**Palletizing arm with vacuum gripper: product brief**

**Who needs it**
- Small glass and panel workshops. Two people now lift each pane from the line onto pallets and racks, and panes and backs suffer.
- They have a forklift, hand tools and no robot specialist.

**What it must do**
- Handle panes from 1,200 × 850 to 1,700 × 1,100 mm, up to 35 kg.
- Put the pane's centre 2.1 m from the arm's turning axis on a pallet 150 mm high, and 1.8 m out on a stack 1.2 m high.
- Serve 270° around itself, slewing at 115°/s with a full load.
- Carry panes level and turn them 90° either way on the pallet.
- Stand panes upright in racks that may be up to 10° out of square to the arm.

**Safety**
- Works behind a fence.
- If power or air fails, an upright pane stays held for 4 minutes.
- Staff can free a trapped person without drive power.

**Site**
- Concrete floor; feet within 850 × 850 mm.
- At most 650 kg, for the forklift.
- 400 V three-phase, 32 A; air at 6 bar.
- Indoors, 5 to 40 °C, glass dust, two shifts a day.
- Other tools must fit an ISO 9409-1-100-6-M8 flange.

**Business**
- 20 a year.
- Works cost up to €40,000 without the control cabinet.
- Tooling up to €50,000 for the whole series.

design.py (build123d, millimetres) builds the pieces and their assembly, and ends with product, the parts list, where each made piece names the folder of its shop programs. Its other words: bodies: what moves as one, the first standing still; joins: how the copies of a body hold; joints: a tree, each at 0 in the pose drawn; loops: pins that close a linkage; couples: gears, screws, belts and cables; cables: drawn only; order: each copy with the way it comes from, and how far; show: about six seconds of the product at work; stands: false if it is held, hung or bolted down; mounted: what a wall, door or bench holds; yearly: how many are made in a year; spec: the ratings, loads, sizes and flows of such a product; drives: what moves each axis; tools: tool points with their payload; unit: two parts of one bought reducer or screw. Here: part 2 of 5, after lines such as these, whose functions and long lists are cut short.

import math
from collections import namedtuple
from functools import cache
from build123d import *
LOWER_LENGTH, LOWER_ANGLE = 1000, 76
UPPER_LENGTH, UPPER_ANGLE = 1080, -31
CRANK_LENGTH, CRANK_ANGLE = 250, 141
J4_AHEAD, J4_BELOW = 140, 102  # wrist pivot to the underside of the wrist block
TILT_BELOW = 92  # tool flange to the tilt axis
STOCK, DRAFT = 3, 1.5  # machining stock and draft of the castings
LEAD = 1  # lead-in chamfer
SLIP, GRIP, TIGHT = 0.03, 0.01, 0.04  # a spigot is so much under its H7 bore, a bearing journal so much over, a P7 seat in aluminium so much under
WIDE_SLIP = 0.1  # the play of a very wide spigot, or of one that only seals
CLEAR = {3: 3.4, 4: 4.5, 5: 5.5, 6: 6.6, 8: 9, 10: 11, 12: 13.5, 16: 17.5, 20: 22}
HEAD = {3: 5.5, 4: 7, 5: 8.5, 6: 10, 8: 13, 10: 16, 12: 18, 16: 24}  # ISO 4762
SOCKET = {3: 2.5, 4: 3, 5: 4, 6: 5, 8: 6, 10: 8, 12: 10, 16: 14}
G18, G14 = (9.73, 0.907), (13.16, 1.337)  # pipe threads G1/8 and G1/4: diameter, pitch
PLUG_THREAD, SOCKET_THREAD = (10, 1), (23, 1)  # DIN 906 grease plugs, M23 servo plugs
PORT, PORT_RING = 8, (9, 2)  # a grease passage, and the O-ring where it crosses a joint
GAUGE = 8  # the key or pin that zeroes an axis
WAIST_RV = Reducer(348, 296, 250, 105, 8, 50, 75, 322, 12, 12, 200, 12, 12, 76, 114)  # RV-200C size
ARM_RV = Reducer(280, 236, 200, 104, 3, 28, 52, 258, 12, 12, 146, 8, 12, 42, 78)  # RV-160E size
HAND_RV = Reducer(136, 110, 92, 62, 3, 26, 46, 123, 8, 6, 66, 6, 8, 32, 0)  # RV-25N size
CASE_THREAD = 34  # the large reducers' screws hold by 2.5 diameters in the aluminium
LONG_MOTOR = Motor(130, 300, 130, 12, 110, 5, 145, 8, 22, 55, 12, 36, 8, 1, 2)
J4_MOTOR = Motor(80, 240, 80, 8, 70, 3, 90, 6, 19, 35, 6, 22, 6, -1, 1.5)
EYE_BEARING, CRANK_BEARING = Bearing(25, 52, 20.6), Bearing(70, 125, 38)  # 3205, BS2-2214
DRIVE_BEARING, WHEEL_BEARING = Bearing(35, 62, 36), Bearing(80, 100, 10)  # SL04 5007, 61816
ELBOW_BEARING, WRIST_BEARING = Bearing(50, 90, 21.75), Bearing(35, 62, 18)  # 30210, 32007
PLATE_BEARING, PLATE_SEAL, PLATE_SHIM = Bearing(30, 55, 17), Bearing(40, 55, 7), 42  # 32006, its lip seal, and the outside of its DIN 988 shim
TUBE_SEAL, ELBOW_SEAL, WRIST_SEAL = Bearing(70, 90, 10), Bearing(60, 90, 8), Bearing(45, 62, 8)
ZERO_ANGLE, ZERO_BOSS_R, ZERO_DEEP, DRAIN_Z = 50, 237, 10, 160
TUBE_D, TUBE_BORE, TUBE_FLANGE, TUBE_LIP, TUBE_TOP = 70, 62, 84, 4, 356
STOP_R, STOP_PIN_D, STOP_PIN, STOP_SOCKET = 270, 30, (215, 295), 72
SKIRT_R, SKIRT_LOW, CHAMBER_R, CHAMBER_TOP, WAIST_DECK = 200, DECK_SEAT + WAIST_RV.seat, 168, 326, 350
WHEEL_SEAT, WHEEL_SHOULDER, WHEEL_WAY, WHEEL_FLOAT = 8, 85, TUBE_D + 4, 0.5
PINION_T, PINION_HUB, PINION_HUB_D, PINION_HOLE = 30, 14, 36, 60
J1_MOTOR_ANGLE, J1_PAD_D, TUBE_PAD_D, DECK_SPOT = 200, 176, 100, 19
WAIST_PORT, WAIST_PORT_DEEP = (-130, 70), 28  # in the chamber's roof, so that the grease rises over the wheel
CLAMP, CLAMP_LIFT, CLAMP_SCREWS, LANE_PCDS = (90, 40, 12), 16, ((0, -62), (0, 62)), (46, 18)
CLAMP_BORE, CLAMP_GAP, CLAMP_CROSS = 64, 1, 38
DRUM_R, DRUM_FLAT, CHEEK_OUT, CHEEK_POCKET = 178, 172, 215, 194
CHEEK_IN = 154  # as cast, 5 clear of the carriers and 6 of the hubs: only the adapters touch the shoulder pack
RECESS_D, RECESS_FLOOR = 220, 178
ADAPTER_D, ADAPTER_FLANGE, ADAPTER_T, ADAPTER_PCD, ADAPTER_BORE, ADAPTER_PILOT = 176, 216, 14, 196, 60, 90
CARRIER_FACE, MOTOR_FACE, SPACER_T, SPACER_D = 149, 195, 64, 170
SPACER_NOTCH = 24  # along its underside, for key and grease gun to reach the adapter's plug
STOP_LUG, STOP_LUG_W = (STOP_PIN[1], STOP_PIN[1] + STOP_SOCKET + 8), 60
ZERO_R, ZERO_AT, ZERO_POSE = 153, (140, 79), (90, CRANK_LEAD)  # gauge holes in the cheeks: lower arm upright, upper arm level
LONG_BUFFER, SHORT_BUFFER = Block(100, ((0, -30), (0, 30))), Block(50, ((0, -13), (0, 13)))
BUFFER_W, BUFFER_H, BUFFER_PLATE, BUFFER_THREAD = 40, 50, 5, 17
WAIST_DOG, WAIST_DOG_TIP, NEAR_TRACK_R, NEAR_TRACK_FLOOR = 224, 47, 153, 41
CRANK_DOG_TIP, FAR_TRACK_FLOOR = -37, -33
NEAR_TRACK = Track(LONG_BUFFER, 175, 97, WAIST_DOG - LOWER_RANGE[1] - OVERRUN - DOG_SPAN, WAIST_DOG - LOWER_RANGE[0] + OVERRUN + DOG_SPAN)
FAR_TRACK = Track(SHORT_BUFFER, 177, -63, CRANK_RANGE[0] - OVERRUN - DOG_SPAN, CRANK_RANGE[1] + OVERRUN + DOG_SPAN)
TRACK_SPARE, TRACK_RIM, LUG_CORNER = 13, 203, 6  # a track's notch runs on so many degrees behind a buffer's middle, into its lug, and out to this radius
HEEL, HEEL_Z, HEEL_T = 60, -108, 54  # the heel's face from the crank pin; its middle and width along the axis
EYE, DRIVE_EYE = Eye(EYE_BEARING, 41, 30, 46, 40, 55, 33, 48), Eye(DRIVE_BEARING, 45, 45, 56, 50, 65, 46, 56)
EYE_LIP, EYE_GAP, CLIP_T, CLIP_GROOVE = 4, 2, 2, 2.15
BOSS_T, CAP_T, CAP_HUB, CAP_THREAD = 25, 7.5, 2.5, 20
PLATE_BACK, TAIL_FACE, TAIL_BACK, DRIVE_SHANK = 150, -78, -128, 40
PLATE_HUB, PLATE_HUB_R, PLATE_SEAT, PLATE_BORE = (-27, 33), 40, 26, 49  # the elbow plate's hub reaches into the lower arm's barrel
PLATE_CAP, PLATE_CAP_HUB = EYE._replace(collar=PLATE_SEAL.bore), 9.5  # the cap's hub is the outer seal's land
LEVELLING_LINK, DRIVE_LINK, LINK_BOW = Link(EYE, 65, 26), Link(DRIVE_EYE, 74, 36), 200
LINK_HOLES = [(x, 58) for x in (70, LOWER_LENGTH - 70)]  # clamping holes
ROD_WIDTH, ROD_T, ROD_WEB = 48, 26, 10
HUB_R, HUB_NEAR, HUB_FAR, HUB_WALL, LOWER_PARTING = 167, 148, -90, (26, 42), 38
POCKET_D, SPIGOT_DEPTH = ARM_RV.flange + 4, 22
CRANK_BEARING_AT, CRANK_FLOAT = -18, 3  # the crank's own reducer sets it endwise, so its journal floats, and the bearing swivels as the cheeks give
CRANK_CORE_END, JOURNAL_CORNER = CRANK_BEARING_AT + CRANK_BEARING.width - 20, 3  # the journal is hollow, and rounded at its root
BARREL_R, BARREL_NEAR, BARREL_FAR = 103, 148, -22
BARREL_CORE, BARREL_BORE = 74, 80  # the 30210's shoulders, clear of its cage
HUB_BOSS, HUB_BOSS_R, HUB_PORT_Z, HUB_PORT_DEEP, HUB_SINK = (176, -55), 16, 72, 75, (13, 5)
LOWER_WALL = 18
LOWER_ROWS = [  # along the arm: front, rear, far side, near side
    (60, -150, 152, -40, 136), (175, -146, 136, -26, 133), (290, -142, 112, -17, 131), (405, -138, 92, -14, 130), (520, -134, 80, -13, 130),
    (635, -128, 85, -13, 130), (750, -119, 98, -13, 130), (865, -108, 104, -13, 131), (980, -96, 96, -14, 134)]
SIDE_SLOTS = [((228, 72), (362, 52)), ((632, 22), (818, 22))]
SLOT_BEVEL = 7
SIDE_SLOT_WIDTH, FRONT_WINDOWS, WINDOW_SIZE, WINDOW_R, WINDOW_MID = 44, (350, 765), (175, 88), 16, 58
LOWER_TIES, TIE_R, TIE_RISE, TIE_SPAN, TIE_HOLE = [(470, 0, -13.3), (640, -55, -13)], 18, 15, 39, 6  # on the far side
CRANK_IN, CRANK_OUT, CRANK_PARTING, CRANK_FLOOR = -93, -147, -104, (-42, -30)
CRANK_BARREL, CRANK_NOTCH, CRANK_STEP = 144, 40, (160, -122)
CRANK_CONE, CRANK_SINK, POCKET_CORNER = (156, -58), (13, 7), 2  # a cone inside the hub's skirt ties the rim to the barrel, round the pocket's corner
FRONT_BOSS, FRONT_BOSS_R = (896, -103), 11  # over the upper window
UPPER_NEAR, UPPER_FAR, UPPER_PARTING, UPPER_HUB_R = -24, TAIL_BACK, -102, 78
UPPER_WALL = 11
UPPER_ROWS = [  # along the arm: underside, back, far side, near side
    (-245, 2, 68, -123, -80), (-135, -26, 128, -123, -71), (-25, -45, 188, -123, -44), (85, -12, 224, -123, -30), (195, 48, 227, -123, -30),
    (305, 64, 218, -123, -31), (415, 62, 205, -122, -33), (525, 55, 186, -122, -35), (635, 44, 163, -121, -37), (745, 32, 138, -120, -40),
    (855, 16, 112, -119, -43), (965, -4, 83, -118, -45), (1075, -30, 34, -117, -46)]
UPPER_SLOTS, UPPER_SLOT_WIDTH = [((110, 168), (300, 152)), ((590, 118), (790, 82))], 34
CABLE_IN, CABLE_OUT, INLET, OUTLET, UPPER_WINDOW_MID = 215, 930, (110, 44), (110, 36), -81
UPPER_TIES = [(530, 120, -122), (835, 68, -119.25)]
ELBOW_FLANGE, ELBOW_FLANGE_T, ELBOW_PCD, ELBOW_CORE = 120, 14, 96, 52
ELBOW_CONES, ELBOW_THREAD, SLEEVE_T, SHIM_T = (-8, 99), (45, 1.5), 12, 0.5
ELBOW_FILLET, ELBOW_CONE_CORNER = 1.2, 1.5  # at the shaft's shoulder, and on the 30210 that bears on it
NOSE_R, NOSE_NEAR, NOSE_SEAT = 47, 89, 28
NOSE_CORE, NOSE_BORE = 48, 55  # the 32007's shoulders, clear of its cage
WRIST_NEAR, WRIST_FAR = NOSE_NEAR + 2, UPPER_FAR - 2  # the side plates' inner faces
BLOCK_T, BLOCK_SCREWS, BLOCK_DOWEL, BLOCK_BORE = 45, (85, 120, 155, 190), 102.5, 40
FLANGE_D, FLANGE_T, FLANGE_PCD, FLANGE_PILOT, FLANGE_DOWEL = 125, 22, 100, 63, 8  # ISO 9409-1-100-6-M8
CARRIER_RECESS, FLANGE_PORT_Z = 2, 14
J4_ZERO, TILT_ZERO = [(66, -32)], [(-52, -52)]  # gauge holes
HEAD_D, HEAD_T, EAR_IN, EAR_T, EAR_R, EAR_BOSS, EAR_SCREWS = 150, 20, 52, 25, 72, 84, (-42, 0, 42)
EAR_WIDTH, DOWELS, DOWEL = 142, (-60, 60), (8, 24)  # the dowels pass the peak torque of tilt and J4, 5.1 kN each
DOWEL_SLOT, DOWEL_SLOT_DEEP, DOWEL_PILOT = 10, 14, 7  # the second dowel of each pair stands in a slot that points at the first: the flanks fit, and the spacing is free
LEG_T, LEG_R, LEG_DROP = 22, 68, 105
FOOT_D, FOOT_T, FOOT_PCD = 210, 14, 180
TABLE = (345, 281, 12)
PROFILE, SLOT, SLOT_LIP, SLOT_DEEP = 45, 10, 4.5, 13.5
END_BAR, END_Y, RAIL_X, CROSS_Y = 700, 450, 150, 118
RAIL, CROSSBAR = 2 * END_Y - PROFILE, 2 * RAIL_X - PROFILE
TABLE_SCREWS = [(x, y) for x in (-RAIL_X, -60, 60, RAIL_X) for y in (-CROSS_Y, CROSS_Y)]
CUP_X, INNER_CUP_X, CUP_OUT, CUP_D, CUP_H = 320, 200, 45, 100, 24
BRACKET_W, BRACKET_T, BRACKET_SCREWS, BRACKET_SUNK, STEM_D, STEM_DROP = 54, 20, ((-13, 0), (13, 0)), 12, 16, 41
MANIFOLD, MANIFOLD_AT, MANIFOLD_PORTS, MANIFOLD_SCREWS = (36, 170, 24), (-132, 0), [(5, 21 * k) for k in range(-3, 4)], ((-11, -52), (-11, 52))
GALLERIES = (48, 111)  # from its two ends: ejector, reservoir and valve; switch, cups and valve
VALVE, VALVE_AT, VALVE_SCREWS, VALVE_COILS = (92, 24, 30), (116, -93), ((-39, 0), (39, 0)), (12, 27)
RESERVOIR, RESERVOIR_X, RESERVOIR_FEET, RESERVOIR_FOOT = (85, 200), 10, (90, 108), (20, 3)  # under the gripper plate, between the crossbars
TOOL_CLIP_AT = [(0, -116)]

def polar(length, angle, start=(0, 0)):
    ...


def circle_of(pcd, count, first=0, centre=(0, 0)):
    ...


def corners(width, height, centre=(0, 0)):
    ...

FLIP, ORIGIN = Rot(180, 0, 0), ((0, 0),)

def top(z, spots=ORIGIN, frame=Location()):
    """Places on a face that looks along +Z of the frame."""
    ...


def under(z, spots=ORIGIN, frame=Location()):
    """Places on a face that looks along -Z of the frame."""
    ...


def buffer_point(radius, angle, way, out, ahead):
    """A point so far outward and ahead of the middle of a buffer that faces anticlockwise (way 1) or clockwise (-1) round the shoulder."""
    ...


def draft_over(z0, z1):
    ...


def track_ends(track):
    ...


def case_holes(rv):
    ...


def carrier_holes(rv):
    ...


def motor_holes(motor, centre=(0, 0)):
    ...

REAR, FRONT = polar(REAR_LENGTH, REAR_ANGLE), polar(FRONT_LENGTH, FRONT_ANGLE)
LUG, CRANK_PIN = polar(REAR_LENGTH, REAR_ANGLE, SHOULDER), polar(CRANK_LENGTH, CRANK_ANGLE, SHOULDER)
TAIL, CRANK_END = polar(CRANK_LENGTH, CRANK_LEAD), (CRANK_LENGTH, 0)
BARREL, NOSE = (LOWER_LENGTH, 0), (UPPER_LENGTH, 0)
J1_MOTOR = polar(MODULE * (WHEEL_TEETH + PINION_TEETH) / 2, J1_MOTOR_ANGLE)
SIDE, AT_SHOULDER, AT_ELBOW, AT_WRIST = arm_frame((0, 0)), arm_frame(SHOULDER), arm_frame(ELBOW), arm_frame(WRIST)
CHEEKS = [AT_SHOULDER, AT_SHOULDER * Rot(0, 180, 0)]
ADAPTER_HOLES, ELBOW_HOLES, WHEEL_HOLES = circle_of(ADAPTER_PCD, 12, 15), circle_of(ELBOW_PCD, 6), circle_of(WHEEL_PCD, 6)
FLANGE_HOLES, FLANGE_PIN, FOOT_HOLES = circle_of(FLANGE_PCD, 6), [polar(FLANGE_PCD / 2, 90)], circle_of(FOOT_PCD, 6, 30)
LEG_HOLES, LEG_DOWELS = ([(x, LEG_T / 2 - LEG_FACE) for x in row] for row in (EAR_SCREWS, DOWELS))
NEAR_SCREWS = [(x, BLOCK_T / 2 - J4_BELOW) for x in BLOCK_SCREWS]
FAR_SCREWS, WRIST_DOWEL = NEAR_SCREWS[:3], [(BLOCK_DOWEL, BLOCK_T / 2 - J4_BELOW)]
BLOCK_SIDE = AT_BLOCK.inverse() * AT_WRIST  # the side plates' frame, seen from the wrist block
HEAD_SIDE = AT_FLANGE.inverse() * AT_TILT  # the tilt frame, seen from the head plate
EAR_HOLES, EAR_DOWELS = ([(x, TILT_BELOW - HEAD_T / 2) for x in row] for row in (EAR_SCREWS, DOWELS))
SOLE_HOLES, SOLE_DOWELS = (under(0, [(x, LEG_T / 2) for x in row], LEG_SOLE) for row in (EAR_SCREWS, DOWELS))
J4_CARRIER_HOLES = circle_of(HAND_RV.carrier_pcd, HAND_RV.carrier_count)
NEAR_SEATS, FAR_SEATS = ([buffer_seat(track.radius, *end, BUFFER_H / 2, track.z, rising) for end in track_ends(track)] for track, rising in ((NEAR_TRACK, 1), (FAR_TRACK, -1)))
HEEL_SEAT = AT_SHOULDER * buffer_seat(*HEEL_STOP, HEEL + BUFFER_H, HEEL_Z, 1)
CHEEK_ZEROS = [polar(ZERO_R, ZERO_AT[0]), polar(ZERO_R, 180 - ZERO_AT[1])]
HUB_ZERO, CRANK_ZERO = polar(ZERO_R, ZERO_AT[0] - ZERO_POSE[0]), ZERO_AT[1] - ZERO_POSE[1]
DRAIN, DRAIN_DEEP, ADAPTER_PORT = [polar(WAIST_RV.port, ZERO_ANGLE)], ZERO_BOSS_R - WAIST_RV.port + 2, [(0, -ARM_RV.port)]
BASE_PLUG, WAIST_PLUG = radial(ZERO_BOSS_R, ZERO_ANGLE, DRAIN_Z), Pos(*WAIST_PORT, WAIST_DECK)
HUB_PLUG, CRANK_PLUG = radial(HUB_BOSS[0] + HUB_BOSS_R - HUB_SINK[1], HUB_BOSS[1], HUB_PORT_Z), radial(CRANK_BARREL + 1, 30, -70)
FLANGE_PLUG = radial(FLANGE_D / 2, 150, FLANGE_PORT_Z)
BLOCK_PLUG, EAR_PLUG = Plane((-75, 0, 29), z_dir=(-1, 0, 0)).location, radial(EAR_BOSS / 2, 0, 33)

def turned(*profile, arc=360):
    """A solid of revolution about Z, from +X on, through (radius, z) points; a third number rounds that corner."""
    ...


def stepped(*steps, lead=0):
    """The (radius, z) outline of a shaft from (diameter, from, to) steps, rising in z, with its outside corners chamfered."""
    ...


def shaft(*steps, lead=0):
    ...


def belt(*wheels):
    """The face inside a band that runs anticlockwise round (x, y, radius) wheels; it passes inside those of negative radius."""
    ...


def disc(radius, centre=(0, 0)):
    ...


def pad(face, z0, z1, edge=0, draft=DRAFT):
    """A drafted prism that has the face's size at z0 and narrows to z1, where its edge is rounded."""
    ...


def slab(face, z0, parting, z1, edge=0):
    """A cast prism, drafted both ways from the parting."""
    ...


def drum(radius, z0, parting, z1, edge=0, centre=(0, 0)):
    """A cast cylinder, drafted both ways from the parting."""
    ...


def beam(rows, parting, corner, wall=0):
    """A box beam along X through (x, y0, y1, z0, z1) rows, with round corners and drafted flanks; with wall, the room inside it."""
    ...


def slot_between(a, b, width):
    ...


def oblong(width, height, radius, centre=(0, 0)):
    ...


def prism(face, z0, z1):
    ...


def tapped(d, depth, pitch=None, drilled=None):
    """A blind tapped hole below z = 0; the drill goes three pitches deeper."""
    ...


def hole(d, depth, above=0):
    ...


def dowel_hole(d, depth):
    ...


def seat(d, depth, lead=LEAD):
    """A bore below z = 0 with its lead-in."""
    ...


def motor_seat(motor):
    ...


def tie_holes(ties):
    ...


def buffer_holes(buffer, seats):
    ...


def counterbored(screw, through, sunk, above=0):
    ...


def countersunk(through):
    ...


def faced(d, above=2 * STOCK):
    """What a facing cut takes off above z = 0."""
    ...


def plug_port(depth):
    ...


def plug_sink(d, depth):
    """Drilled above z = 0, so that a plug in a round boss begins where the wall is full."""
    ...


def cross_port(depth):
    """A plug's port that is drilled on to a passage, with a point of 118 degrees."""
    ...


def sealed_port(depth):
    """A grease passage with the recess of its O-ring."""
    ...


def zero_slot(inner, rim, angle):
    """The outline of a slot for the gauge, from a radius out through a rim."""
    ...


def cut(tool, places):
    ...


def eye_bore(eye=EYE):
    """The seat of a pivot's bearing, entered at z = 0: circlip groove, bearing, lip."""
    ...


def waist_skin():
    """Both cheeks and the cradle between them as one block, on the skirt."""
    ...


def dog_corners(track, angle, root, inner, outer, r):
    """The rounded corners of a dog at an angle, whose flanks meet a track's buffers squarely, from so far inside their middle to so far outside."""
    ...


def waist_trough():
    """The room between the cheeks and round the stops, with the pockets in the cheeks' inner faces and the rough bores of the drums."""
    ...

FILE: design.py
def waist_chamber():
    """The room for the reducer's spigot and the J1 wheel; it rises under the cradle."""
    r, low = WAIST_RV.body / 2 - STOCK, SKIRT_LOW - STOCK
    with BuildPart() as part:
        add(turned((0, low), (r, low), (r, 292, 8), (CHAMBER_R, 302, 10), (CHAMBER_R, 400), (0, 400)))
        add(SIDE * prism(belt((-220, CHAMBER_TOP + 5, 5), (88, CHAMBER_TOP + 30, 30), (220, 430, 5), (-220, 430, 5)), -SKIRT_R, SKIRT_R), mode=Mode.SUBTRACT)
    return part.part


def make_waist():
    with BuildPart() as part:
        add(waist_skin())
        add(waist_trough(), mode=Mode.SUBTRACT)
        add(waist_chamber(), mode=Mode.SUBTRACT)
        split(bisect_by=Plane.XY.offset(SKIRT_LOW))
        cut(seat(WAIST_RV.body, WAIST_RV.length - WAIST_RV.seat + 2), under(SKIRT_LOW))
        cut(tapped(WAIST_RV.screw, CASE_THREAD), under(SKIRT_LOW, case_holes(WAIST_RV)))
        cut(seat(WHEEL_BEARING.outside, WHEEL_BEARING.width + WHEEL_FLOAT), under(CHAMBER_TOP))
        add(prism(zero_slot(SKIRT_R - 4, SKIRT_R, ZERO_ANGLE), SKIRT_LOW, SKIRT_LOW + ZERO_DEEP), mode=Mode.SUBTRACT)
        cut(faced(40, 8).fuse(seat(STOP_PIN_D, STOP_SOCKET)), under(STOP_LUG[0], [(STOP_R, 0)]))
        cut(counterbored(10, 10, 0, 8), top(STOP_LUG[1], [(STOP_R, 0)]))
        cut(faced(J1_PAD_D, 12).fuse(motor_seat(LONG_MOTOR), hole(PINION_HOLE, WAIST_DECK - SKIRT_LOW - 30)), top(WAIST_DECK, [J1_MOTOR]))
        cut(tapped(LONG_MOTOR.screw, 15), top(WAIST_DECK, motor_holes(LONG_MOTOR, J1_MOTOR)))
        cut(faced(TUBE_PAD_D, 12).fuse(seat(TUBE_SEAL.outside, TUBE_SEAL.width), hole(TUBE_D + 6, 26)), top(WAIST_DECK))
        cut(faced(DECK_SPOT), top(WAIST_DECK, [*CLAMP_SCREWS, WAIST_PORT]))
        cut(tapped(6, 14), top(WAIST_DECK, CLAMP_SCREWS))
        for cheek, zero in zip(CHEEKS, CHEEK_ZEROS):
            cut(faced(RECESS_D, 40).fuse(seat(ADAPTER_D, 30)), top(RECESS_FLOOR, frame=cheek))
            cut(hole(10, RECESS_FLOOR - CHEEK_IN), top(RECESS_FLOOR, ADAPTER_HOLES, cheek))  # M10 through
            cut(hole(GAUGE, CHEEK_OUT - CHEEK_IN), top(CHEEK_OUT, [zero], cheek))
        cut(tapped(6, BUFFER_THREAD), buffer_holes(SHORT_BUFFER, [HEEL_SEAT]))
        cut(faced(2 * EYE.radius + 4).fuse(seat(EYE_BEARING.bore, BOSS_T + 4, 0.5)), top(PLATE_BACK + BOSS_T, [LUG], SIDE))
        cut(faced(50, 3), under(PLATE_BACK, [LUG], SIDE))
        cut(plug_port(WAIST_PORT_DEEP), [WAIST_PLUG])
    return part.part


OUTER_LANES, INNER_LANES = circle_of(LANE_PCDS[0], 9, 20), circle_of(LANE_PCDS[1], 4)
LANE_SIZES = dict(zip(OUTER_LANES + INNER_LANES, (9, 7, 5, 13, 8, 13, 13, 7, 9, 7, 7, 7, 7)))


CLAMP_HEAD = Plane((-CLAMP_CROSS, CLAMP[1], CLAMP[2] / 2), z_dir=(0, 1, 0)).location
CLAMP_THREAD = Plane((CLAMP_CROSS, CLAMP_GAP / 2, CLAMP[2] / 2), z_dir=(0, -1, 0)).location


def clamp_outline():
    x, y = CLAMP[0] / 2 - 2, CLAMP[1]
    side = [(x, CLAMP_GAP / 2 + 2, 2), (x, y - 2, 2), (21, y + 8, -8)]
    return belt(*side, (*CLAMP_SCREWS[1], 12), *[(-u, v, r) for u, v, r in side[::-1]]) - disc(CLAMP_BORE / 2)


def make_cable_clamp():
    """One of two halves that squeeze the insert on the cables, and take their pull and the twist of J1."""
    with BuildPart() as part:
        extrude(clamp_outline(), CLAMP[2], dir=(0, 0, 1))
        cut(hole(CLEAR[6], CLAMP[2]), top(CLAMP[2], CLAMP_SCREWS[1:]))
        cut(hole(CLEAR[5], CLAMP[1]), [CLAMP_HEAD])
        cut(tapped(5, 12), [CLAMP_THREAD])
    return part.part


def make_clamp_insert():  # the slits that open each hole to the rim are left out
    with BuildPart() as part:
        extrude(disc(CLAMP_BORE / 2 + 0.5), CLAMP[2])
        for lane, d in LANE_SIZES.items():
            cut(hole(d, CLAMP[2]), top(CLAMP[2], [lane]))
    return part.part


ADAPTER_SEAT, ADAPTER_FACE = RECESS_FLOOR - CARRIER_FACE, MOTOR_FACE - CARRIER_FACE
ADAPTER_STEPS = [(ADAPTER_PILOT - SLIP, -4, 0), (ADAPTER_D - WIDE_SLIP, 0, ADAPTER_SEAT), (ADAPTER_FLANGE, ADAPTER_SEAT, ADAPTER_SEAT + ADAPTER_T), (ADAPTER_D, ADAPTER_SEAT + ADAPTER_T, ADAPTER_FACE)]
SPACER_STEPS = [(LONG_MOTOR.spigot - SLIP, -LONG_MOTOR.pilot, 0), (SPACER_D, 0, SPACER_T)]


def make_motor_adapter():
    """z = 0 bears on the reducer's carrier."""
    floor, face = ADAPTER_SEAT, ADAPTER_FACE
    with BuildPart() as part:
        add(shaft(*ADAPTER_STEPS, lead=LEAD))
        cut(motor_seat(LONG_MOTOR).fuse(hole(ADAPTER_BORE, face + 4)), top(face))
        cut(hole(CLEAR[10], ADAPTER_T), top(floor + ADAPTER_T, ADAPTER_HOLES))
        cut(counterbored(ARM_RV.carrier_screw, face, 13), top(face, carrier_holes(ARM_RV)))
        cut(tapped(LONG_MOTOR.screw, 19), top(face, motor_holes(LONG_MOTOR)))
        cut(plug_port(20), top(face, ADAPTER_PORT))
        cut(sealed_port(face - 15), under(0, ADAPTER_PORT))
    return part.part


SPACER_WAY = [ADAPTER_PORT[0], (0, -SPACER_D / 2 - SPACER_NOTCH)]


def make_motor_spacer():
    with BuildPart() as part:
        add(shaft(*SPACER_STEPS, lead=LEAD))
        cut(motor_seat(LONG_MOTOR).fuse(hole(ADAPTER_BORE + 20, SPACER_T + 5)), top(SPACER_T))
        cut(hole(CLEAR[8], SPACER_T), top(SPACER_T, motor_holes(LONG_MOTOR)))
        add(prism(slot_between(*SPACER_WAY, SPACER_NOTCH), 0, SPACER_T), mode=Mode.SUBTRACT)
    return part.part


# ================================================================ lower arm and crank
CASE_SEAT = CARRIER_FACE - ARM_RV.seat
ELBOW_SEATS = (ELBOW_CONES[0] + ELBOW_BEARING.width - BARREL_FAR, BARREL_NEAR - ELBOW_CONES[1] + ELBOW_BEARING.width)


def track_notch(track, *profile):
    """The notch in the hub's rim in which a dog runs."""
    return Rot(0, 0, track.first - TRACK_SPARE) * turned(*profile, arc=track.last - track.first + 2 * TRACK_SPARE)


def track_pads(track, rows, z0, z1):
    """One at either buffer of a track, round (outward, ahead) corners."""
    return [slab(belt(*[(*buffer_point(track.radius, angle, way, *row), LUG_CORNER) for row in rows[::-way]]), z0, LOWER_PARTING, z1, 2) for angle, way in track_ends(track)]


def track_lugs(track, z0, z1):
    """The seats of a track's buffers, which ramp down into the hub."""
    behind = draft_over(LOWER_PARTING, track.z) - BUFFER_H / 2 - LUG_CORNER
    return track_pads(track, ((136 - track.radius, behind), (BUFFER_W / 2 - 1, behind), (BUFFER_W / 2 - 2, behind - 18), (108 - track.radius, -110)), z0, z1)


def track_ledges(track, z0, z1):
    """They carry the lugs on under the buffers, where the hub's skirt is thin."""
    return track_pads(track, ((134 - track.radius, 62), (BUFFER_W / 2 - 4, 0), (BUFFER_W / 2 - 4, -BUFFER_H / 2 - 10), (136 - track.radius, -BUFFER_H / 2 - 10)), z0, z1)


def hub_boss():
    return drum(HUB_BOSS_R, LOWER_PARTING - 14, LOWER_PARTING, HUB_PORT_Z + 22, 12, polar(*HUB_BOSS))


@cache
def lower_arm_skin():
    with BuildPart() as part:
        add(beam(LOWER_ROWS, LOWER_PARTING, 17))
        add(drum(HUB_R, HUB_FAR, LOWER_PARTING, HUB_NEAR + STOCK, 2))
        fillet(part.edges(Select.NEW), 20)
        add(drum(BARREL_R, BARREL_FAR + STOCK, LOWER_PARTING, BARREL_NEAR - STOCK, 26, BARREL))
        fillet(part.edges(Select.NEW), 25)
        add(drum(62, BARREL_FAR - STOCK, LOWER_PARTING, BARREL_NEAR + STOCK, 0, BARREL))
        add(drum(FRONT_BOSS_R, LOWER_PARTING - 10, LOWER_PARTING, WINDOW_MID + 28, 8, FRONT_BOSS))
        r, body, rim, ledge = POCKET_D / 2 - STOCK, ARM_RV.body / 2 - STOCK, HUB_NEAR + STOCK, CASE_SEAT + STOCK
        add(track_notch(NEAR_TRACK, (TRACK_RIM, NEAR_TRACK_FLOOR), (NEAR_TRACK_R, NEAR_TRACK_FLOOR, 4), (NEAR_TRACK_R - draft_over(NEAR_TRACK_FLOOR, rim), rim), (TRACK_RIM, rim)), mode=Mode.SUBTRACT)
        add(track_notch(FAR_TRACK, (r, HUB_FAR), (TRACK_RIM, HUB_FAR), (TRACK_RIM, FAR_TRACK_FLOOR), (r, FAR_TRACK_FLOOR)), mode=Mode.SUBTRACT)
        add(track_lugs(NEAR_TRACK, HUB_WALL[0], rim) + track_lugs(FAR_TRACK, HUB_FAR, NEAR_TRACK_FLOOR))
        add(track_ledges(FAR_TRACK, FAR_TRACK_FLOOR, NEAR_TRACK_FLOOR))
        add(turned((0, HUB_WALL[1]), (body - 1, HUB_WALL[1], 3), (body + 0.5, ledge), (r - 2, ledge, 3), (r, rim), (0, rim)), mode=Mode.SUBTRACT)
        add(turned((0, HUB_FAR), (CRANK_CONE[0] + 2.5, HUB_FAR), (149, CRANK_CONE[1]), (147, HUB_WALL[0], 12), (78.5, HUB_WALL[0], 8), (77, CRANK_BEARING_AT - STOCK),
                   (59, CRANK_BEARING_AT - STOCK), (57, HUB_WALL[0], 8), (0, HUB_WALL[0])), mode=Mode.SUBTRACT)
        add(hub_boss())
        for (a, b), side in zip(SIDE_SLOTS, (133, 131)):
            add(pad(slot_between(a, b, SIDE_SLOT_WIDTH + 2 * SLOT_BEVEL), side, side - SLOT_BEVEL - 1, draft=45), mode=Mode.SUBTRACT)
    return part.part


def lower_window_frame(x):
    return Plane((x, 0, WINDOW_MID), x_dir=(1, 0, 0), z_dir=(0, -1, 0)).location


def lower_arm_windows(reach):
    """Two slots through both sides, two windows in front and one behind."""
    slots = [prism(slot_between(a, b, SIDE_SLOT_WIDTH), -14 - reach, 131 + reach) for a, b in SIDE_SLOTS[1:]]
    slots += [prism(slot_between(a, b, SIDE_SLOT_WIDTH), -22 - reach, 133 + reach) for a, b in SIDE_SLOTS[:1]]
    return slots + [lower_window_frame(x) * prism(oblong(*WINDOW_SIZE, WINDOW_R), -back, 140 + reach) for x, back in zip(FRONT_WINDOWS, (120 + reach, 0))]


@cache
def lower_arm_room():
    with BuildPart() as part:
        add(beam(LOWER_ROWS, LOWER_PARTING, 17, LOWER_WALL))
        add([drum(HUB_R + 1, -60, LOWER_PARTING, 160), hub_boss()], mode=Mode.SUBTRACT)
        add(drum(BARREL_R - 14, BARREL_FAR + 17, LOWER_PARTING, BARREL_NEAR - 17, 14, BARREL))
        add(drum(60, -60, LOWER_PARTING, 160, 0, BARREL), mode=Mode.SUBTRACT)
    return max(part.solids(), key=lambda solid: solid.volume)

def make_lower_arm():
    far_depth, near_depth = ELBOW_SEATS
    with BuildPart() as part:
        add(lower_arm_skin())
        add(lower_arm_room(), mode=Mode.SUBTRACT)
        add(lower_arm_windows(20), mode=Mode.SUBTRACT)
        cut(hole(BARREL_BORE, 200), top(170, [BARREL]))
        cut(faced(2 * TRACK_RIM), top(HUB_NEAR))  # level with the barrel's face: the arm lies on both while its far side is bored
        cut(faced(POCKET_D, 52).fuse(seat(ARM_RV.body, SPIGOT_DEPTH)), top(CASE_SEAT))
        cut(tapped(ARM_RV.screw, CASE_THREAD), top(CASE_SEAT, case_holes(ARM_RV)))
        cut(dowel_hole(GAUGE, 12), top(HUB_NEAR, [HUB_ZERO]))
        cut(faced(160).fuse(seat(CRANK_BEARING.outside - TIGHT, CRANK_BEARING.width)), under(CRANK_BEARING_AT))
        cut(faced(130).fuse(seat(ELBOW_BEARING.outside - TIGHT, near_depth)), top(BARREL_NEAR, [BARREL]))
        cut(faced(130).fuse(seat(ELBOW_BEARING.outside - TIGHT, far_depth)), under(BARREL_FAR, [BARREL]))
        cut(plug_port(HUB_PORT_DEEP).fuse(plug_sink(*HUB_SINK)), [HUB_PLUG])
        cut(hole(TIE_HOLE, LOWER_WALL + 3, 1), tie_holes(LOWER_TIES))
        cut(tapped(6, BUFFER_THREAD), buffer_holes(LONG_BUFFER, NEAR_SEATS) + buffer_holes(SHORT_BUFFER, FAR_SEATS))
    return part.part


def crank_pocket(reach):
    r, body = POCKET_D / 2 - STOCK, ARM_RV.body / 2 - STOCK
    return turned((0, CRANK_OUT - reach), (r - 2, CRANK_OUT - reach), (r, CRANK_OUT), (r - 2, -CASE_SEAT - STOCK, 3), (body + 0.5, -CASE_SEAT - STOCK), (body - 1, CRANK_FLOOR[0], 3), (18, CRANK_FLOOR[0], 6), (15, CRANK_CORE_END, 6), (0, CRANK_CORE_END))


@cache
def crank_skin():
    journal, end, (step, riser) = CRANK_BEARING.bore / 2 + STOCK, CRANK_BEARING_AT + CRANK_BEARING.width, CRANK_STEP
    shoulder = CRANK_BEARING_AT - CRANK_FLOAT + STOCK
    with BuildPart() as part:
        add(turned((0, CRANK_OUT), (step - 1, CRANK_OUT, 3), (step, riser, 2), (HUB_R - 0.5, riser, 3), (HUB_R, CRANK_PARTING), (HUB_R - 0.3, CRANK_IN, 3), (CRANK_CONE[0], CRANK_IN, 4),
                   (CRANK_BARREL + 0.5, CRANK_CONE[1]), (CRANK_BARREL, -50, 4), (131, -43, 4), (130, CRANK_FLOOR[1], 8), (56.5, CRANK_FLOOR[1], 6),
                   (56, shoulder), (journal, shoulder), (journal - draft_over(shoulder, end), end), (0, end)))
        add(slab(belt((*CRANK_END, DRIVE_EYE.radius + 3), (60, 0, 110)), TAIL_BACK, CRANK_PARTING, CRANK_IN - 2, 5))
        heel = belt(*[(CRANK_LENGTH + u * BUFFER_W / 2, HEEL - 8, 8) for u in (1, -1)], (FAR_TRACK.radius + 8, 20, 8), (FAR_TRACK.radius + 8, -20, 8), (*CRANK_END, DRIVE_EYE.radius - 6))
        add(slab(heel, HEEL_Z - HEEL_T / 2, CRANK_PARTING, HEEL_Z + HEEL_T / 2, 3))
        add(drum(DRIVE_EYE.radius - 1, TAIL_BACK - STOCK, CRANK_PARTING, TAIL_FACE + STOCK, 0, CRANK_END))
        add(pad(belt(*dog_corners(FAR_TRACK, 0, CRANK_PARTING, FAR_TRACK.radius - 124, BUFFER_W / 2, 6)), CRANK_PARTING, CRANK_DOG_TIP, 3))  # the dog also braces the arm
    return part.part


def drive_stud_seat(centre):
    """A boss faced on both sides and bored for a drive stud."""
    cut(faced(2 * DRIVE_EYE.radius + 10).fuse(seat(DRIVE_SHANK, TAIL_FACE - TAIL_BACK, 0.5)), top(TAIL_FACE, [centre]))
    cut(faced(2 * DRIVE_EYE.radius + 10, 8), under(TAIL_BACK, [centre]))


def make_crank():
    """The drive link's 41.6 kN put 70 MPa in the neck round the pocket and 130 in the arm; at rated torque 28 and 51, under the alloy's fatigue strength of 60."""
    end = CRANK_BEARING_AT + CRANK_BEARING.width
    with BuildPart() as part:
        add(crank_skin())
        add(crank_pocket(1), mode=Mode.SUBTRACT)
        cut(turned((0, 0), (POCKET_D / 2, 0, POCKET_CORNER), (POCKET_D / 2, 52), (0, 52)).fuse(seat(ARM_RV.body, SPIGOT_DEPTH)), under(-CASE_SEAT))
        cut(tapped(ARM_RV.screw, CASE_THREAD), under(-CASE_SEAT, case_holes(ARM_RV)))
        journal, shoulder = (CRANK_BEARING.bore - SLIP) / 2, CRANK_BEARING_AT - CRANK_FLOAT
        add(turned((journal, shoulder, JOURNAL_CORNER), (70, shoulder), (70, end), (journal - LEAD, end), (journal, end - LEAD)), mode=Mode.SUBTRACT)
        drive_stud_seat(CRANK_END)
        add(prism(zero_slot(ZERO_R, HUB_R, CRANK_ZERO), CRANK_OUT, CRANK_OUT + CRANK_NOTCH), mode=Mode.SUBTRACT)
        cut(plug_port(32).fuse(plug_sink(*CRANK_SINK)), [CRANK_PLUG])
    return part.part


# ================================================================ links and pivots
def eyes(length, eye=EYE):
    return [drum(eye.radius, -STOCK, eye.thick / 2, eye.thick + STOCK, 2, (x, 0)) for x in (0, length)]


@cache
def link_casting(link):
    middle = link.eye.thick / 2
    with BuildSketch() as bow:
        SlotArc(Edge.make_three_point_arc((0, 0), (LOWER_LENGTH / 2, LINK_BOW), BARREL), link.width)
    face = bow.face()
    with BuildPart() as part:
        add(slab(face if face.normal_at().Z > 0 else -face, middle - link.thick / 2, middle, middle + link.thick / 2, 7))
        add(eyes(LOWER_LENGTH, link.eye))
        fillet(part.edges(Select.NEW), 3)
    return part.part


def bowed(link):
    eye = link.eye
    with BuildPart() as part:
        add(link_casting(link))
        cut(faced(2 * eye.radius + 4).fuse(eye_bore(eye)), top(eye.thick, [(0, 0), BARREL]))
        cut(faced(2 * eye.radius + 4), under(0, [(0, 0), BARREL]))
        cut(hole(CLEAR[6], eye.thick), top(eye.thick, LINK_HOLES))
    return part.part


def make_bowed_link():
    return bowed(LEVELLING_LINK)


def make_drive_link():
    """With the arms 30 degrees apart its lever is 94, and J3's peak torque pulls 41.6 kN: 290 MPa at mid-bow against a yield of 420, and half its bearings' static rating."""
    return bowed(DRIVE_LINK)


@cache
def rod_casting():
    low, high = (EYE.thick - ROD_T) / 2, (EYE.thick + ROD_T) / 2
    with BuildPart() as part:
        add(slab(slot_between((0, 0), NOSE, ROD_WIDTH), low, EYE.thick / 2, high, 4))
        add(eyes(UPPER_LENGTH))
        fillet(part.edges(Select.NEW), 2.5)
        for face, way in ((high + 1, 1), (low - 1, -1)):
            add(pad(slot_between((75, 0), (UPPER_LENGTH - 75, 0), 28), face, (EYE.thick + way * ROD_WEB) / 2, 3, 12), mode=Mode.SUBTRACT)
    return part.part


def make_upper_rod():
    with BuildPart() as part:
        add(rod_casting())
        cut(faced(2 * EYE.radius + 4), top(EYE.thick, [(0, 0), NOSE]) + under(0, [(0, 0), NOSE]))
        cut(eye_bore(), under(0) + top(EYE.thick, [NOSE]))
    return part.part


PLATE_FACES = under(PLATE_HUB[0]) + top(PLATE_HUB[1])


def elbow_plate_outline(inset=0):
    return belt((0, 0, 72 - inset), (*FRONT, EYE.radius + 1 - inset), (-35, 190, -97 - inset), (*REAR, EYE.radius + 1 - inset), (-170, -75, -82 - inset))


@cache
def elbow_plate_casting():
    with BuildPart() as part:
        add(slab(elbow_plate_outline(), 2, 6, BOSS_T - 1, 3))
        add(pad(elbow_plate_outline(13), BOSS_T, 15, 2, 8), mode=Mode.SUBTRACT)
        add([drum(EYE.radius - 2, -STOCK, 6, EYE.thick + STOCK, 2, centre) for centre in (FRONT, REAR)])
        add([pad(disc(EYE.radius + 2), 6, PLATE_HUB[1] + STOCK, 2), pad(disc(PLATE_HUB_R), 6, PLATE_HUB[0] - STOCK, 2)])
        fillet(part.edges(Select.NEW), 2.5)
    return part.part


def make_elbow_plate():
    """Link and rod tilt it with up to 250 N m. On two taper rollers, back to back, that and their pull are 9.4 kN a bearing, against a static rating of 44."""
    with BuildPart() as part:
        add(elbow_plate_casting())
        cut(faced(2 * EYE.radius + 8, 10), top(BOSS_T, [FRONT, REAR]) + under(0, [FRONT, REAR]) + PLATE_FACES)
        cut(hole(PLATE_BORE, PLATE_HUB[1] - PLATE_HUB[0]), PLATE_FACES[1:])
        cut(seat(PLATE_BEARING.outside - TIGHT, PLATE_SEAT), PLATE_FACES)
        cut(seat(EYE_BEARING.bore, BOSS_T, 0.5), top(BOSS_T, [REAR]) + under(0, [FRONT]))
    return part.part


COLLAR = EYE_GAP + EYE_LIP
JOURNAL_END = COLLAR + EYE_BEARING.width - 0.6
STUD_STEPS = [(EYE_BEARING.bore - SLIP, 1 - BOSS_T, 0), (EYE.collar, 0, COLLAR), (EYE_BEARING.bore + GRIP, COLLAR, JOURNAL_END)]
DRIVE_STUD_STEPS = [(DRIVE_SHANK + TIGHT, TAIL_BACK - TAIL_FACE + 1, 0), (DRIVE_EYE.collar, 0, COLLAR), (DRIVE_BEARING.bore + GRIP, COLLAR, COLLAR + DRIVE_BEARING.width - 0.6)]


def make_pivot_stud():
    with BuildPart() as part:
        add(shaft(*STUD_STEPS, lead=0.5))
        cut(hole(10, JOURNAL_END + BOSS_T), top(JOURNAL_END))  # M10 through
    return part.part


def make_drive_stud():
    """Pressed in. At 41.6 kN it bears 180 MPa, and the edge of its bore 150."""
    with BuildPart() as part:
        add(shaft(*DRIVE_STUD_STEPS, lead=0.5))
        cut(tapped(10, CAP_THREAD), top(DRIVE_STUD_STEPS[-1][2]) + under(DRIVE_STUD_STEPS[0][1]))
    return part.part


def cap_outline(eye, hub):
    return stepped((eye.collar, 0, hub), (eye.cap, hub, hub + CAP_T - CAP_HUB), lead=0.8)


def cap(eye, hub=CAP_HUB):
    outline = cap_outline(eye, hub)
    high = outline[-1][1]
    with BuildPart() as part:
        add(turned((0, 0), *outline, (0, high)))
        cut(countersunk(high), top(high))
    return part.part


def make_pivot_cap():
    return cap(EYE)


def make_drive_cap():
    return cap(DRIVE_EYE)


def make_plate_cap():
    """Seats on the elbow shaft's end; the shim under it is picked to set the preload of the plate's bearings."""
    return cap(PLATE_CAP, PLATE_CAP_HUB)


# ================================================================ upper arm
@cache
def upper_arm_skin():
    with BuildPart() as part:
        add(beam(UPPER_ROWS, UPPER_PARTING, 14))
        add(drum(UPPER_HUB_R, UPPER_FAR - STOCK, UPPER_PARTING, UPPER_NEAR + STOCK, 3))
        add(drum(DRIVE_EYE.radius + 1, TAIL_BACK - STOCK, UPPER_PARTING, TAIL_FACE + STOCK, 2, TAIL))
        add(drum(NOSE_R, UPPER_FAR - STOCK, UPPER_PARTING, NOSE_NEAR + STOCK, 2, NOSE))
    return part.part


def upper_window_frame(x):
    return Plane((x, 0, UPPER_WINDOW_MID), x_dir=(1, 0, 0), z_dir=(0, 1, 0)).location


def upper_arm_windows(reach):
    """Two slots through both sides; the cables enter from below and leave on top."""
    slots = [prism(slot_between(a, b, UPPER_SLOT_WIDTH), -123 - reach, -30 + reach) for a, b in UPPER_SLOTS]
    return slots + [upper_window_frame(x) * prism(oblong(*size, WINDOW_R), *span) for x, size, span in ((CABLE_IN, INLET, (25 - reach, 110)), (CABLE_OUT, OUTLET, (45, 105 + reach)))]


@cache
def upper_arm_room():
    with BuildPart() as part:
        add(beam(UPPER_ROWS, UPPER_PARTING, 14, UPPER_WALL))
        add(prism(oblong(1130, 500, 5, (445, 100)), -200, 0), mode=Mode.INTERSECT)
        add(drum(UPPER_HUB_R - 8, -160, UPPER_PARTING, 0), mode=Mode.SUBTRACT)
    return max(part.solids(), key=lambda solid: solid.volume)


def make_upper_arm():
    with BuildPart() as part:
        add(upper_arm_skin())
        add(upper_arm_room(), mode=Mode.SUBTRACT)
        add(upper_arm_windows(20), mode=Mode.SUBTRACT)
        cut(faced(2 * UPPER_HUB_R + 4), top(UPPER_NEAR))
        cut(faced(2 * UPPER_HUB_R + 4).fuse(seat(ELBOW_SEAL.bore, 110)), under(UPPER_FAR))
        cut(tapped(10, 24), under(UPPER_FAR, ELBOW_HOLES))
        drive_stud_seat(TAIL)
        cut(hole(NOSE_BORE, 240), top(100, [NOSE]))
        cut(faced(2 * NOSE_R + 4).fuse(seat(WRIST_BEARING.outside - TIGHT, NOSE_SEAT)), top(NOSE_NEAR, [NOSE]) + under(UPPER_FAR, [NOSE]))
        cut(hole(TIE_HOLE, UPPER_WALL + 3, 1), tie_holes(UPPER_TIES))
    return part.part


ELBOW_NUT, ELBOW_THREAD_END = ELBOW_CONES[1] + SLEEVE_T, PLATE_BACK + PLATE_HUB[0] - 1
PLATE_CONES = [PLATE_BACK + face + way * (PLATE_SEAT - PLATE_BEARING.width) for face, way in zip(PLATE_HUB, (1, -1))]
ELBOW_STEPS = [
    (ELBOW_FLANGE, UPPER_FAR - ELBOW_FLANGE_T, UPPER_FAR), (ELBOW_SEAL.bore - SLIP, UPPER_FAR, ELBOW_CONES[0]), (ELBOW_BEARING.bore, ELBOW_CONES[0], ELBOW_NUT - 5),
    (ELBOW_THREAD[0] - 2.5, ELBOW_NUT - 5, ELBOW_NUT - 1), (ELBOW_THREAD[0], ELBOW_NUT - 1, ELBOW_THREAD_END), (PLATE_SEAL.bore, ELBOW_THREAD_END, PLATE_CONES[0]),
    (PLATE_BEARING.bore, PLATE_CONES[0], PLATE_CONES[1] + SHIM_T)]
WRIST_STEPS = [(EYE_BEARING.bore - SLIP, WRIST_FAR + 1 - BOSS_T, WRIST_FAR), (WRIST_BEARING.bore, WRIST_FAR, WRIST_NEAR), (EYE_BEARING.bore - SLIP, WRIST_NEAR, WRIST_NEAR + BOSS_T - 1)]


def make_elbow_shaft():
    with BuildPart() as part:
        add(shaft(*ELBOW_STEPS, lead=LEAD))
        fillet(part.edges().filter_by(GeomType.CIRCLE).sort_by_distance((ELBOW_BEARING.bore / 2, 0, ELBOW_CONES[0]))[0], ELBOW_FILLET)
        cut(hole(CLEAR[10], ELBOW_FLANGE_T), top(UPPER_FAR, ELBOW_HOLES))
        cut(tapped(10, CAP_THREAD), top(ELBOW_STEPS[-1][2]))
    return part.part


def make_wrist_shaft():
    with BuildPart() as part:
        add(shaft(*WRIST_STEPS, lead=0.5))
        cut(tapped(10, CAP_THREAD), top(WRIST_STEPS[-1][2]) + under(WRIST_STEPS[0][1]))
    return part.part


def sleeve(bearing, seal, length):
    """Presses on a bearing's cone and is the running face of the lip seal."""
    with BuildPart() as part:
        add(shaft((seal.bore, 0, length), lead=0.5))
        cut(seat(bearing.bore + SLIP, length, 0.5), top(length))
    return part.part


def make_elbow_sleeve():
    return sleeve(ELBOW_BEARING, ELBOW_SEAL, SLEEVE_T)


def make_wrist_sleeve():
    """The shim behind it is picked to set the preload."""
    return sleeve(WRIST_BEARING, WRIST_SEAL, SLEEVE_T - SHIM_T)


# ================================================================ wrist
def near_plate_outline():
    low = -J4_BELOW
    return belt((0, 0, 33), (85, low + 20, 20), (182, low + 48, 48), (*FRONT, 38), (82, 108, -78))


def near_plate_window():
    return belt((66, -20, 9), (100, -44, 9), (164, -42, 9), (186, -6, 9), (183, 46, 9), (98, 70, -74))


def far_plate_outline():
    low = -J4_BELOW
    return belt((0, 0, 33), (85, low + 20, 20), (160, low + 20, 20), (156, low + 36, 20))


def side_plate(outline, outside, screws, bores):
    """outside: 1 if the screw heads lie at the top, -1 if at z = 0."""
    outer, inner = (lambda spots: top(BOSS_T, spots), lambda spots: under(0, spots))[::outside]
    with BuildPart() as part:
        extrude(outline, BOSS_T, dir=(0, 0, 1))
        cut(seat(EYE_BEARING.bore, BOSS_T, 0.5), outer(bores))
        cut(counterbored(8, BOSS_T, 9), outer(screws))
        cut(hole(6, BOSS_T), inner(WRIST_DOWEL))
    return part.part


def make_near_wrist_plate():
    return side_plate(near_plate_outline() - near_plate_window(), 1, NEAR_SCREWS, [(0, 0), FRONT])


def make_far_wrist_plate():
    return side_plate(far_plate_outline(), -1, FAR_SCREWS, ORIGIN)


def block_outline():
    return belt((-69, -WRIST_NEAR + 6, 6), (62, -WRIST_NEAR + 12, 12), (12, 15, 90), (24, -WRIST_FAR - 20, 20), (-69, -WRIST_FAR - 6, 6))


def hand_drive_seats(reducer_side, motor_side):
    """The seats of a small reducer and of its motor, on the two faces of a plate."""
    cut(seat(HAND_RV.body, HAND_RV.length - HAND_RV.seat + 2).fuse(hole(BLOCK_BORE, BLOCK_T)), [reducer_side])
    cut(tapped(HAND_RV.screw, 12), top(0, case_holes(HAND_RV), reducer_side))
    cut(motor_seat(J4_MOTOR), [motor_side])
    cut(tapped(J4_MOTOR.screw, 14), top(0, motor_holes(J4_MOTOR), motor_side))


def block_clips():
    """The places of the cable clips on the block's rear and front; their loops stand upright, toward the near side."""
    rear, *_, front = block_outline().edges().filter_by(GeomType.LINE).sort_by(Axis.X)
    return [Plane(edge @ share + Vector(0, 0, BLOCK_T / 2), x_dir=(0, 0, way), z_dir=(edge % share).cross(Vector(0, 0, 1))).location for edge, share, way in ((rear, 0.78, -1), (front, 0.5, 1))]


def make_wrist_block():
    with BuildPart() as part:
        extrude(block_outline(), BLOCK_T)
        hand_drive_seats(FLIP, Pos(0, 0, BLOCK_T))
        cut(tapped(8, 16), top(WRIST_NEAR, NEAR_SCREWS, BLOCK_SIDE) + under(WRIST_FAR, FAR_SCREWS, BLOCK_SIDE))
        cut(dowel_hole(6, 10), top(WRIST_NEAR, WRIST_DOWEL, BLOCK_SIDE) + under(WRIST_FAR, WRIST_DOWEL, BLOCK_SIDE))
        cut(plug_port(64), [BLOCK_PLUG])
        cut(tapped(6, 12), block_clips())
        cut(hole(GAUGE, BLOCK_T), under(0, J4_ZERO))
    return part.part


def make_tool_flange():  # ISO 9409-1-100-6-M8
    with BuildPart() as part:
        add(shaft((FLANGE_D, 0, FLANGE_T + CARRIER_RECESS), lead=LEAD))
        cut(seat(HAND_RV.carrier, CARRIER_RECESS, 0.5), top(FLANGE_T + CARRIER_RECESS))
        cut(seat(FLANGE_PILOT, 6, 0.5), under(0))
        cut(counterbored(HAND_RV.carrier_screw, FLANGE_T, 14), under(0, J4_CARRIER_HOLES))
        cut(tapped(8, 16), under(0, FLANGE_HOLES))
        cut(sealed_port(FLANGE_T - FLANGE_PORT_Z), top(FLANGE_T))
        cut(cross_port(FLANGE_D / 2 + PORT), [FLANGE_PLUG])
        cut(dowel_hole(FLANGE_DOWEL, 8), under(0, FLANGE_PIN))
    return part.part


# ================================================================ gripper
def head_outline():
    with BuildSketch() as head:
        with BuildLine():
            CenterArc((0, 0), HEAD_D / 2, 0, 180)
            FilletPolyline((-HEAD_D / 2, 0), (-HEAD_D / 2, -EAR_IN), (HEAD_D / 2, -EAR_IN), (HEAD_D / 2, 0), radius=4)
        make_face()
    return head.face()


def make_head_plate():
    """z = 0 bears on the tool flange."""
    with BuildPart() as part:
        extrude(head_outline(), HEAD_T, dir=(0, 0, -1))
        add(turned((0, 0), (FLANGE_PILOT / 2 - SLIP / 2, 0), (FLANGE_PILOT / 2 - SLIP / 2, 3.5), (FLANGE_PILOT / 2 - 0.5, 4), (0, 4)))
        cut(counterbored(8, HEAD_T, 9), under(-HEAD_T, FLANGE_HOLES))
        cut(dowel_hole(FLANGE_DOWEL, 9), top(0, FLANGE_PIN))
        cut(tapped(10, 22), top(EAR_IN, EAR_HOLES, HEAD_SIDE))
        cut(dowel_hole(DOWEL[0], DOWEL[1] / 2), top(EAR_IN, EAR_DOWELS, HEAD_SIDE))
        cut(dowel_hole(GAUGE, 12), top(0, J4_ZERO))
    return part.part


def ear_outline():
    x = EAR_WIDTH / 2 - 6
    return belt((0, 0, EAR_R), (x, TILT_BELOW - 6, 6), (-x, TILT_BELOW - 6, 6), (0, 0, EAR_R), (*TILT_ZERO[0], 10))


def ear_boss():
    return oblong(EAR_BOSS, EAR_BOSS, 8)


def dowel_slot_ends(dowels):
    """The centres of the slot's ends, on the line through both dowels."""
    return [polar((DOWEL_SLOT - DOWEL[0]) / 2, angle, dowels[1]) for angle in (180, 0)]


def make_tilt_ear():
    """z = 0 bears on the reducer's case and on the head plate."""
    with BuildPart() as part:
        extrude(ear_outline(), EAR_T)
        extrude(ear_boss(), BLOCK_T)
        hand_drive_seats(FLIP, Pos(0, 0, BLOCK_T))
        cut(hole(CLEAR[10], EAR_T), top(EAR_T, EAR_HOLES))
        cut(hole(DOWEL[0], EAR_T), under(0, EAR_DOWELS[:1]))
        cut(hole(DOWEL_PILOT, EAR_T), under(0, EAR_DOWELS[1:]))
        add(prism(slot_between(*dowel_slot_ends(EAR_DOWELS), DOWEL[0]), 0, DOWEL_SLOT_DEEP), mode=Mode.SUBTRACT)
        cut(hole(GAUGE, EAR_T), under(0, TILT_ZERO))
        cut(plug_port(26), [EAR_PLUG])
    return part.part


def leg_outline():
    return belt((0, 0, LEG_R), (-LEG_R + 3, 4 - LEG_DROP, 4), (LEG_R - 3, 4 - LEG_DROP, 4))


def make_tilt_leg():
    """z = 0 is the face toward the reducer."""
    with BuildPart() as part:
        extrude(leg_outline(), LEG_T, dir=(0, 0, -1))
        cut(seat(HAND_RV.carrier, CARRIER_RECESS, 0.5), top(0))
        cut(counterbored(HAND_RV.carrier_screw, LEG_T, 9), under(-LEG_T, carrier_holes(HAND_RV)))
        cut(tapped(10, 24), SOLE_HOLES)
        cut(dowel_hole(DOWEL[0], DOWEL[1] / 2), SOLE_DOWELS)
        cut(dowel_hole(GAUGE, 12), top(0, TILT_ZERO))
        cut(sealed_port(8), top(-CARRIER_RECESS))
        cut(plug_port(15), under(-LEG_T))
    return part.part


def make_tilt_foot():
    with BuildPart() as part:
        add(shaft((FOOT_D, 0, FOOT_T), lead=LEAD))
        cut(hole(CLEAR[8], FOOT_T), top(FOOT_T, FOOT_HOLES))
        cut(countersunk(FOOT_T), under(0, LEG_HOLES))
        cut(hole(DOWEL[0], FOOT_T), under(0, LEG_DOWELS[:1]))
        add(prism(slot_between(*dowel_slot_ends(LEG_DOWELS), DOWEL[0]), 0, FOOT_T), mode=Mode.SUBTRACT)
    return part.part


RESERVOIR_SCREWS = corners(*RESERVOIR_FEET, (RESERVOIR_X, 0))


def make_gripper_plate():
    """z = 0 is its top."""
    with BuildPart() as part:
        extrude(oblong(*TABLE[:2], 12), TABLE[2], dir=(0, 0, -1))
        cut(hole(CLEAR[8], TABLE[2]), top(0, TABLE_SCREWS))
        cut(hole(8, TABLE[2]), top(0, FOOT_HOLES))  # M8 through
        cut(hole(4, TABLE[2]), top(0, MANIFOLD_SCREWS, Pos(*MANIFOLD_AT)) + top(0, VALVE_SCREWS, Pos(*VALVE_AT)))  # M4 through
        cut(hole(6, TABLE[2]), top(0, TOOL_CLIP_AT + RESERVOIR_SCREWS))  # M6 through
    return part.part


def profile_section():
    """45 x 45 with slots of 10: the outline and the holes, as points."""
    h, lip, deep = PROFILE / 2, PROFILE / 2 - SLOT_LIP, PROFILE / 2 - SLOT_DEEP
    side = [(h, 2 - h), (h, -SLOT / 2), (lip, -SLOT / 2), (lip, -10), (13, -10), (deep, -6), (deep, 6), (13, 10), (lip, 10), (lip, SLOT / 2), (h, SLOT / 2), (h, h - 2), (h - 0.6, h - 0.6)]
    turns = lambda points: [[(x, y), (-y, x), (-x, -y), (y, -x)][k] for k in range(4) for x, y in points]
    voids = turns([(13, 13), (20, 13), (20, 20), (13, 20)])
    return turns(side), [circle_of(10, 24)] + [voids[k:k + 4] for k in range(0, 16, 4)]


def profile(length):
    outline, holes = profile_section()
    with BuildPart() as part:
        with BuildSketch(Plane.YZ):
            Polygon(*outline, align=None)
            for void in holes[1:]:
                Polygon(*void, align=None, mode=Mode.SUBTRACT)
            Circle(5, mode=Mode.SUBTRACT)
        extrude(amount=length / 2, both=True)
    return part.part


def make_rail():
    return profile(RAIL)


def make_end_bar():
    return profile(END_BAR)


def make_crossbar():
    return profile(CROSSBAR)


def bracket_outline():
    return belt((0, CUP_OUT, BRACKET_W / 2), (4 - BRACKET_W / 2, -16, 4), (BRACKET_W / 2 - 4, -16, 4))


def make_cup_bracket():
    """z = 0 bears on the end bar."""
    with BuildPart() as part:
        extrude(bracket_outline(), BRACKET_T, dir=(0, 0, -1))
        cut(counterbored(8, BRACKET_T, BRACKET_SUNK), under(-BRACKET_T, BRACKET_SCREWS))
        cut(hole(STEM_D + 0.5, BRACKET_T), top(0, [(0, CUP_OUT)]))
    return part.part


MANIFOLD_ENDS = [Plane((5, way * MANIFOLD[1] / 2, MANIFOLD[2] / 2 - 1), z_dir=(0, way, 0)).location for way in (-1, 1)]


def make_manifold():
    with BuildPart() as part:
        extrude(oblong(*MANIFOLD[:2], 2), MANIFOLD[2])
        for end, deep in zip(MANIFOLD_ENDS, GALLERIES):
            cut(tapped(G18[0], 10, G18[1], deep), [end])
        cut(tapped(G18[0], 9, G18[1], 13), top(MANIFOLD[2], MANIFOLD_PORTS))
        cut(hole(CLEAR[4], MANIFOLD[2]), top(MANIFOLD[2], MANIFOLD_SCREWS))
    return part.part


# ================================================================ bought units
def hexagon(across, z0, z1):
    return prism(Face(Wire.make_polygon(circle_of(across / math.cos(math.pi / 6), 6))), z0, z1)


def ring(bore, outside, z0, z1):
    return turned((bore / 2, z0), (outside / 2, z0), (outside / 2, z1), (bore / 2, z1))

@cache
def cap_screw(d, length):  # ISO 4762
    with BuildPart() as part:
        add(turned((0, -length), (d / 2 - 0.6, -length), (d / 2, 0.6 - length), (d / 2, 0), (HEAD[d] / 2, 0), (HEAD[d] / 2, 0.9 * d), (HEAD[d] / 2 - 0.1 * d, d), (0, d)))
        add(hexagon(SOCKET[d], 0.45 * d, d), mode=Mode.SUBTRACT)
    return part.part


@cache
def sunk_screw(d, length):  # ISO 10642
    with BuildPart() as part:
        add(turned((0, -length), (d / 2 - 0.8, -length), (d / 2, 0.8 - length), (d / 2, -0.62 * d), (1.12 * d, 0), (0, 0)))
        add(hexagon(0.6 * d, -0.44 * d, 0), mode=Mode.SUBTRACT)
    return part.part


def washer(bore, outside, thick):
    return ring(bore, outside, 0, thick)


def nut(d, across, high):
    return hexagon(across, 0, high).cut(hole(d, 0, high))


def dowel(d, length):  # ISO 2338
    return shaft((d, 0, length), lead=0.1 * d)


def o_ring(bore, cord):
    return Solid.make_torus((bore + cord) / 2, cord / 2)


def make_grease_plug():  # DIN 906
    return shaft((PLUG_THREAD[0], -9, -1)).cut(hexagon(5, -5, 0))


def raceway(b, play=0):
    """The line between the rings: the balls stand in the groove of the outer one."""
    land, groove = (b.bore + 0.45 * (b.outside - b.bore)) / 2 + play, (b.bore + 0.75 * (b.outside - b.bore)) / 2 + play
    return [(land, 0), (land, 0.15 * b.width), (groove, 0.3 * b.width), (groove, 0.7 * b.width), (land, 0.85 * b.width), (land, b.width)]


def ball_outer(b):
    return turned(*raceway(b, 0.03), (b.outside / 2, b.width), (b.outside / 2, 0))


def ball_inner(b):
    return turned(*raceway(b), (b.bore / 2, b.width), (b.bore / 2, 0))


def taper_cup(b):
    """Its back lies on z = 0."""
    h = (b.outside - b.bore) / 2
    return turned((b.outside / 2 - 0.42 * h, 0), (b.outside / 2, 0), (b.outside / 2, 0.78 * b.width), (b.outside / 2 - 0.18 * h, 0.78 * b.width))


def taper_cone(b, corner=0):
    """With its rollers; its back lies on z = width."""
    h, r = (b.outside - b.bore) / 2, b.outside / 2 - 0.05
    mouth = (b.bore / 2, b.width, corner) if corner else (b.bore / 2, b.width)
    return turned((b.bore / 2, 0.08 * b.width), (r - 0.395 * h, 0.08 * b.width), (r - 0.18 * h, 0.78 * b.width), (b.bore / 2 + 0.45 * h, 0.9 * b.width), (b.bore / 2 + 0.45 * h, b.width), mouth)


def lip_seal(s):
    r, big = s.bore / 2, s.outside / 2
    return turned((big, 0), (big, s.width), (r + 1, s.width), (r, 0.35 * s.width), (r + 2.5, 0.2 * s.width), (r + 3, s.width - 2), (big - 2, s.width - 2), (big - 2, 0))


def circlip(eye):  # DIN 472
    r = eye.clip / 2
    with BuildPart() as part:
        with BuildSketch():
            Circle(r)
            with Locations((1, 0)):
                Circle(r - 3.7, mode=Mode.SUBTRACT)
            with Locations(*[polar(r - 4.9, math.degrees(v / (r - 4.9))) for v in (-8.6, 8.6)]):
                Circle(3)
                Circle(1.25, mode=Mode.SUBTRACT)
            with Locations((r - 2.5, 0)):
                Rectangle(14, 11, mode=Mode.SUBTRACT)
        extrude(amount=CLIP_T)
    return part.part


def make_elbow_nut():  # KM9
    with BuildPart() as part:
        add(turned((22.5, 0), (28, 0), (32.5, 2.5), (32.5, 10), (22.5, 10)))
        with PolarLocations(32.5, 4):
            Box(5, 6, 24, mode=Mode.SUBTRACT)
    return part.part
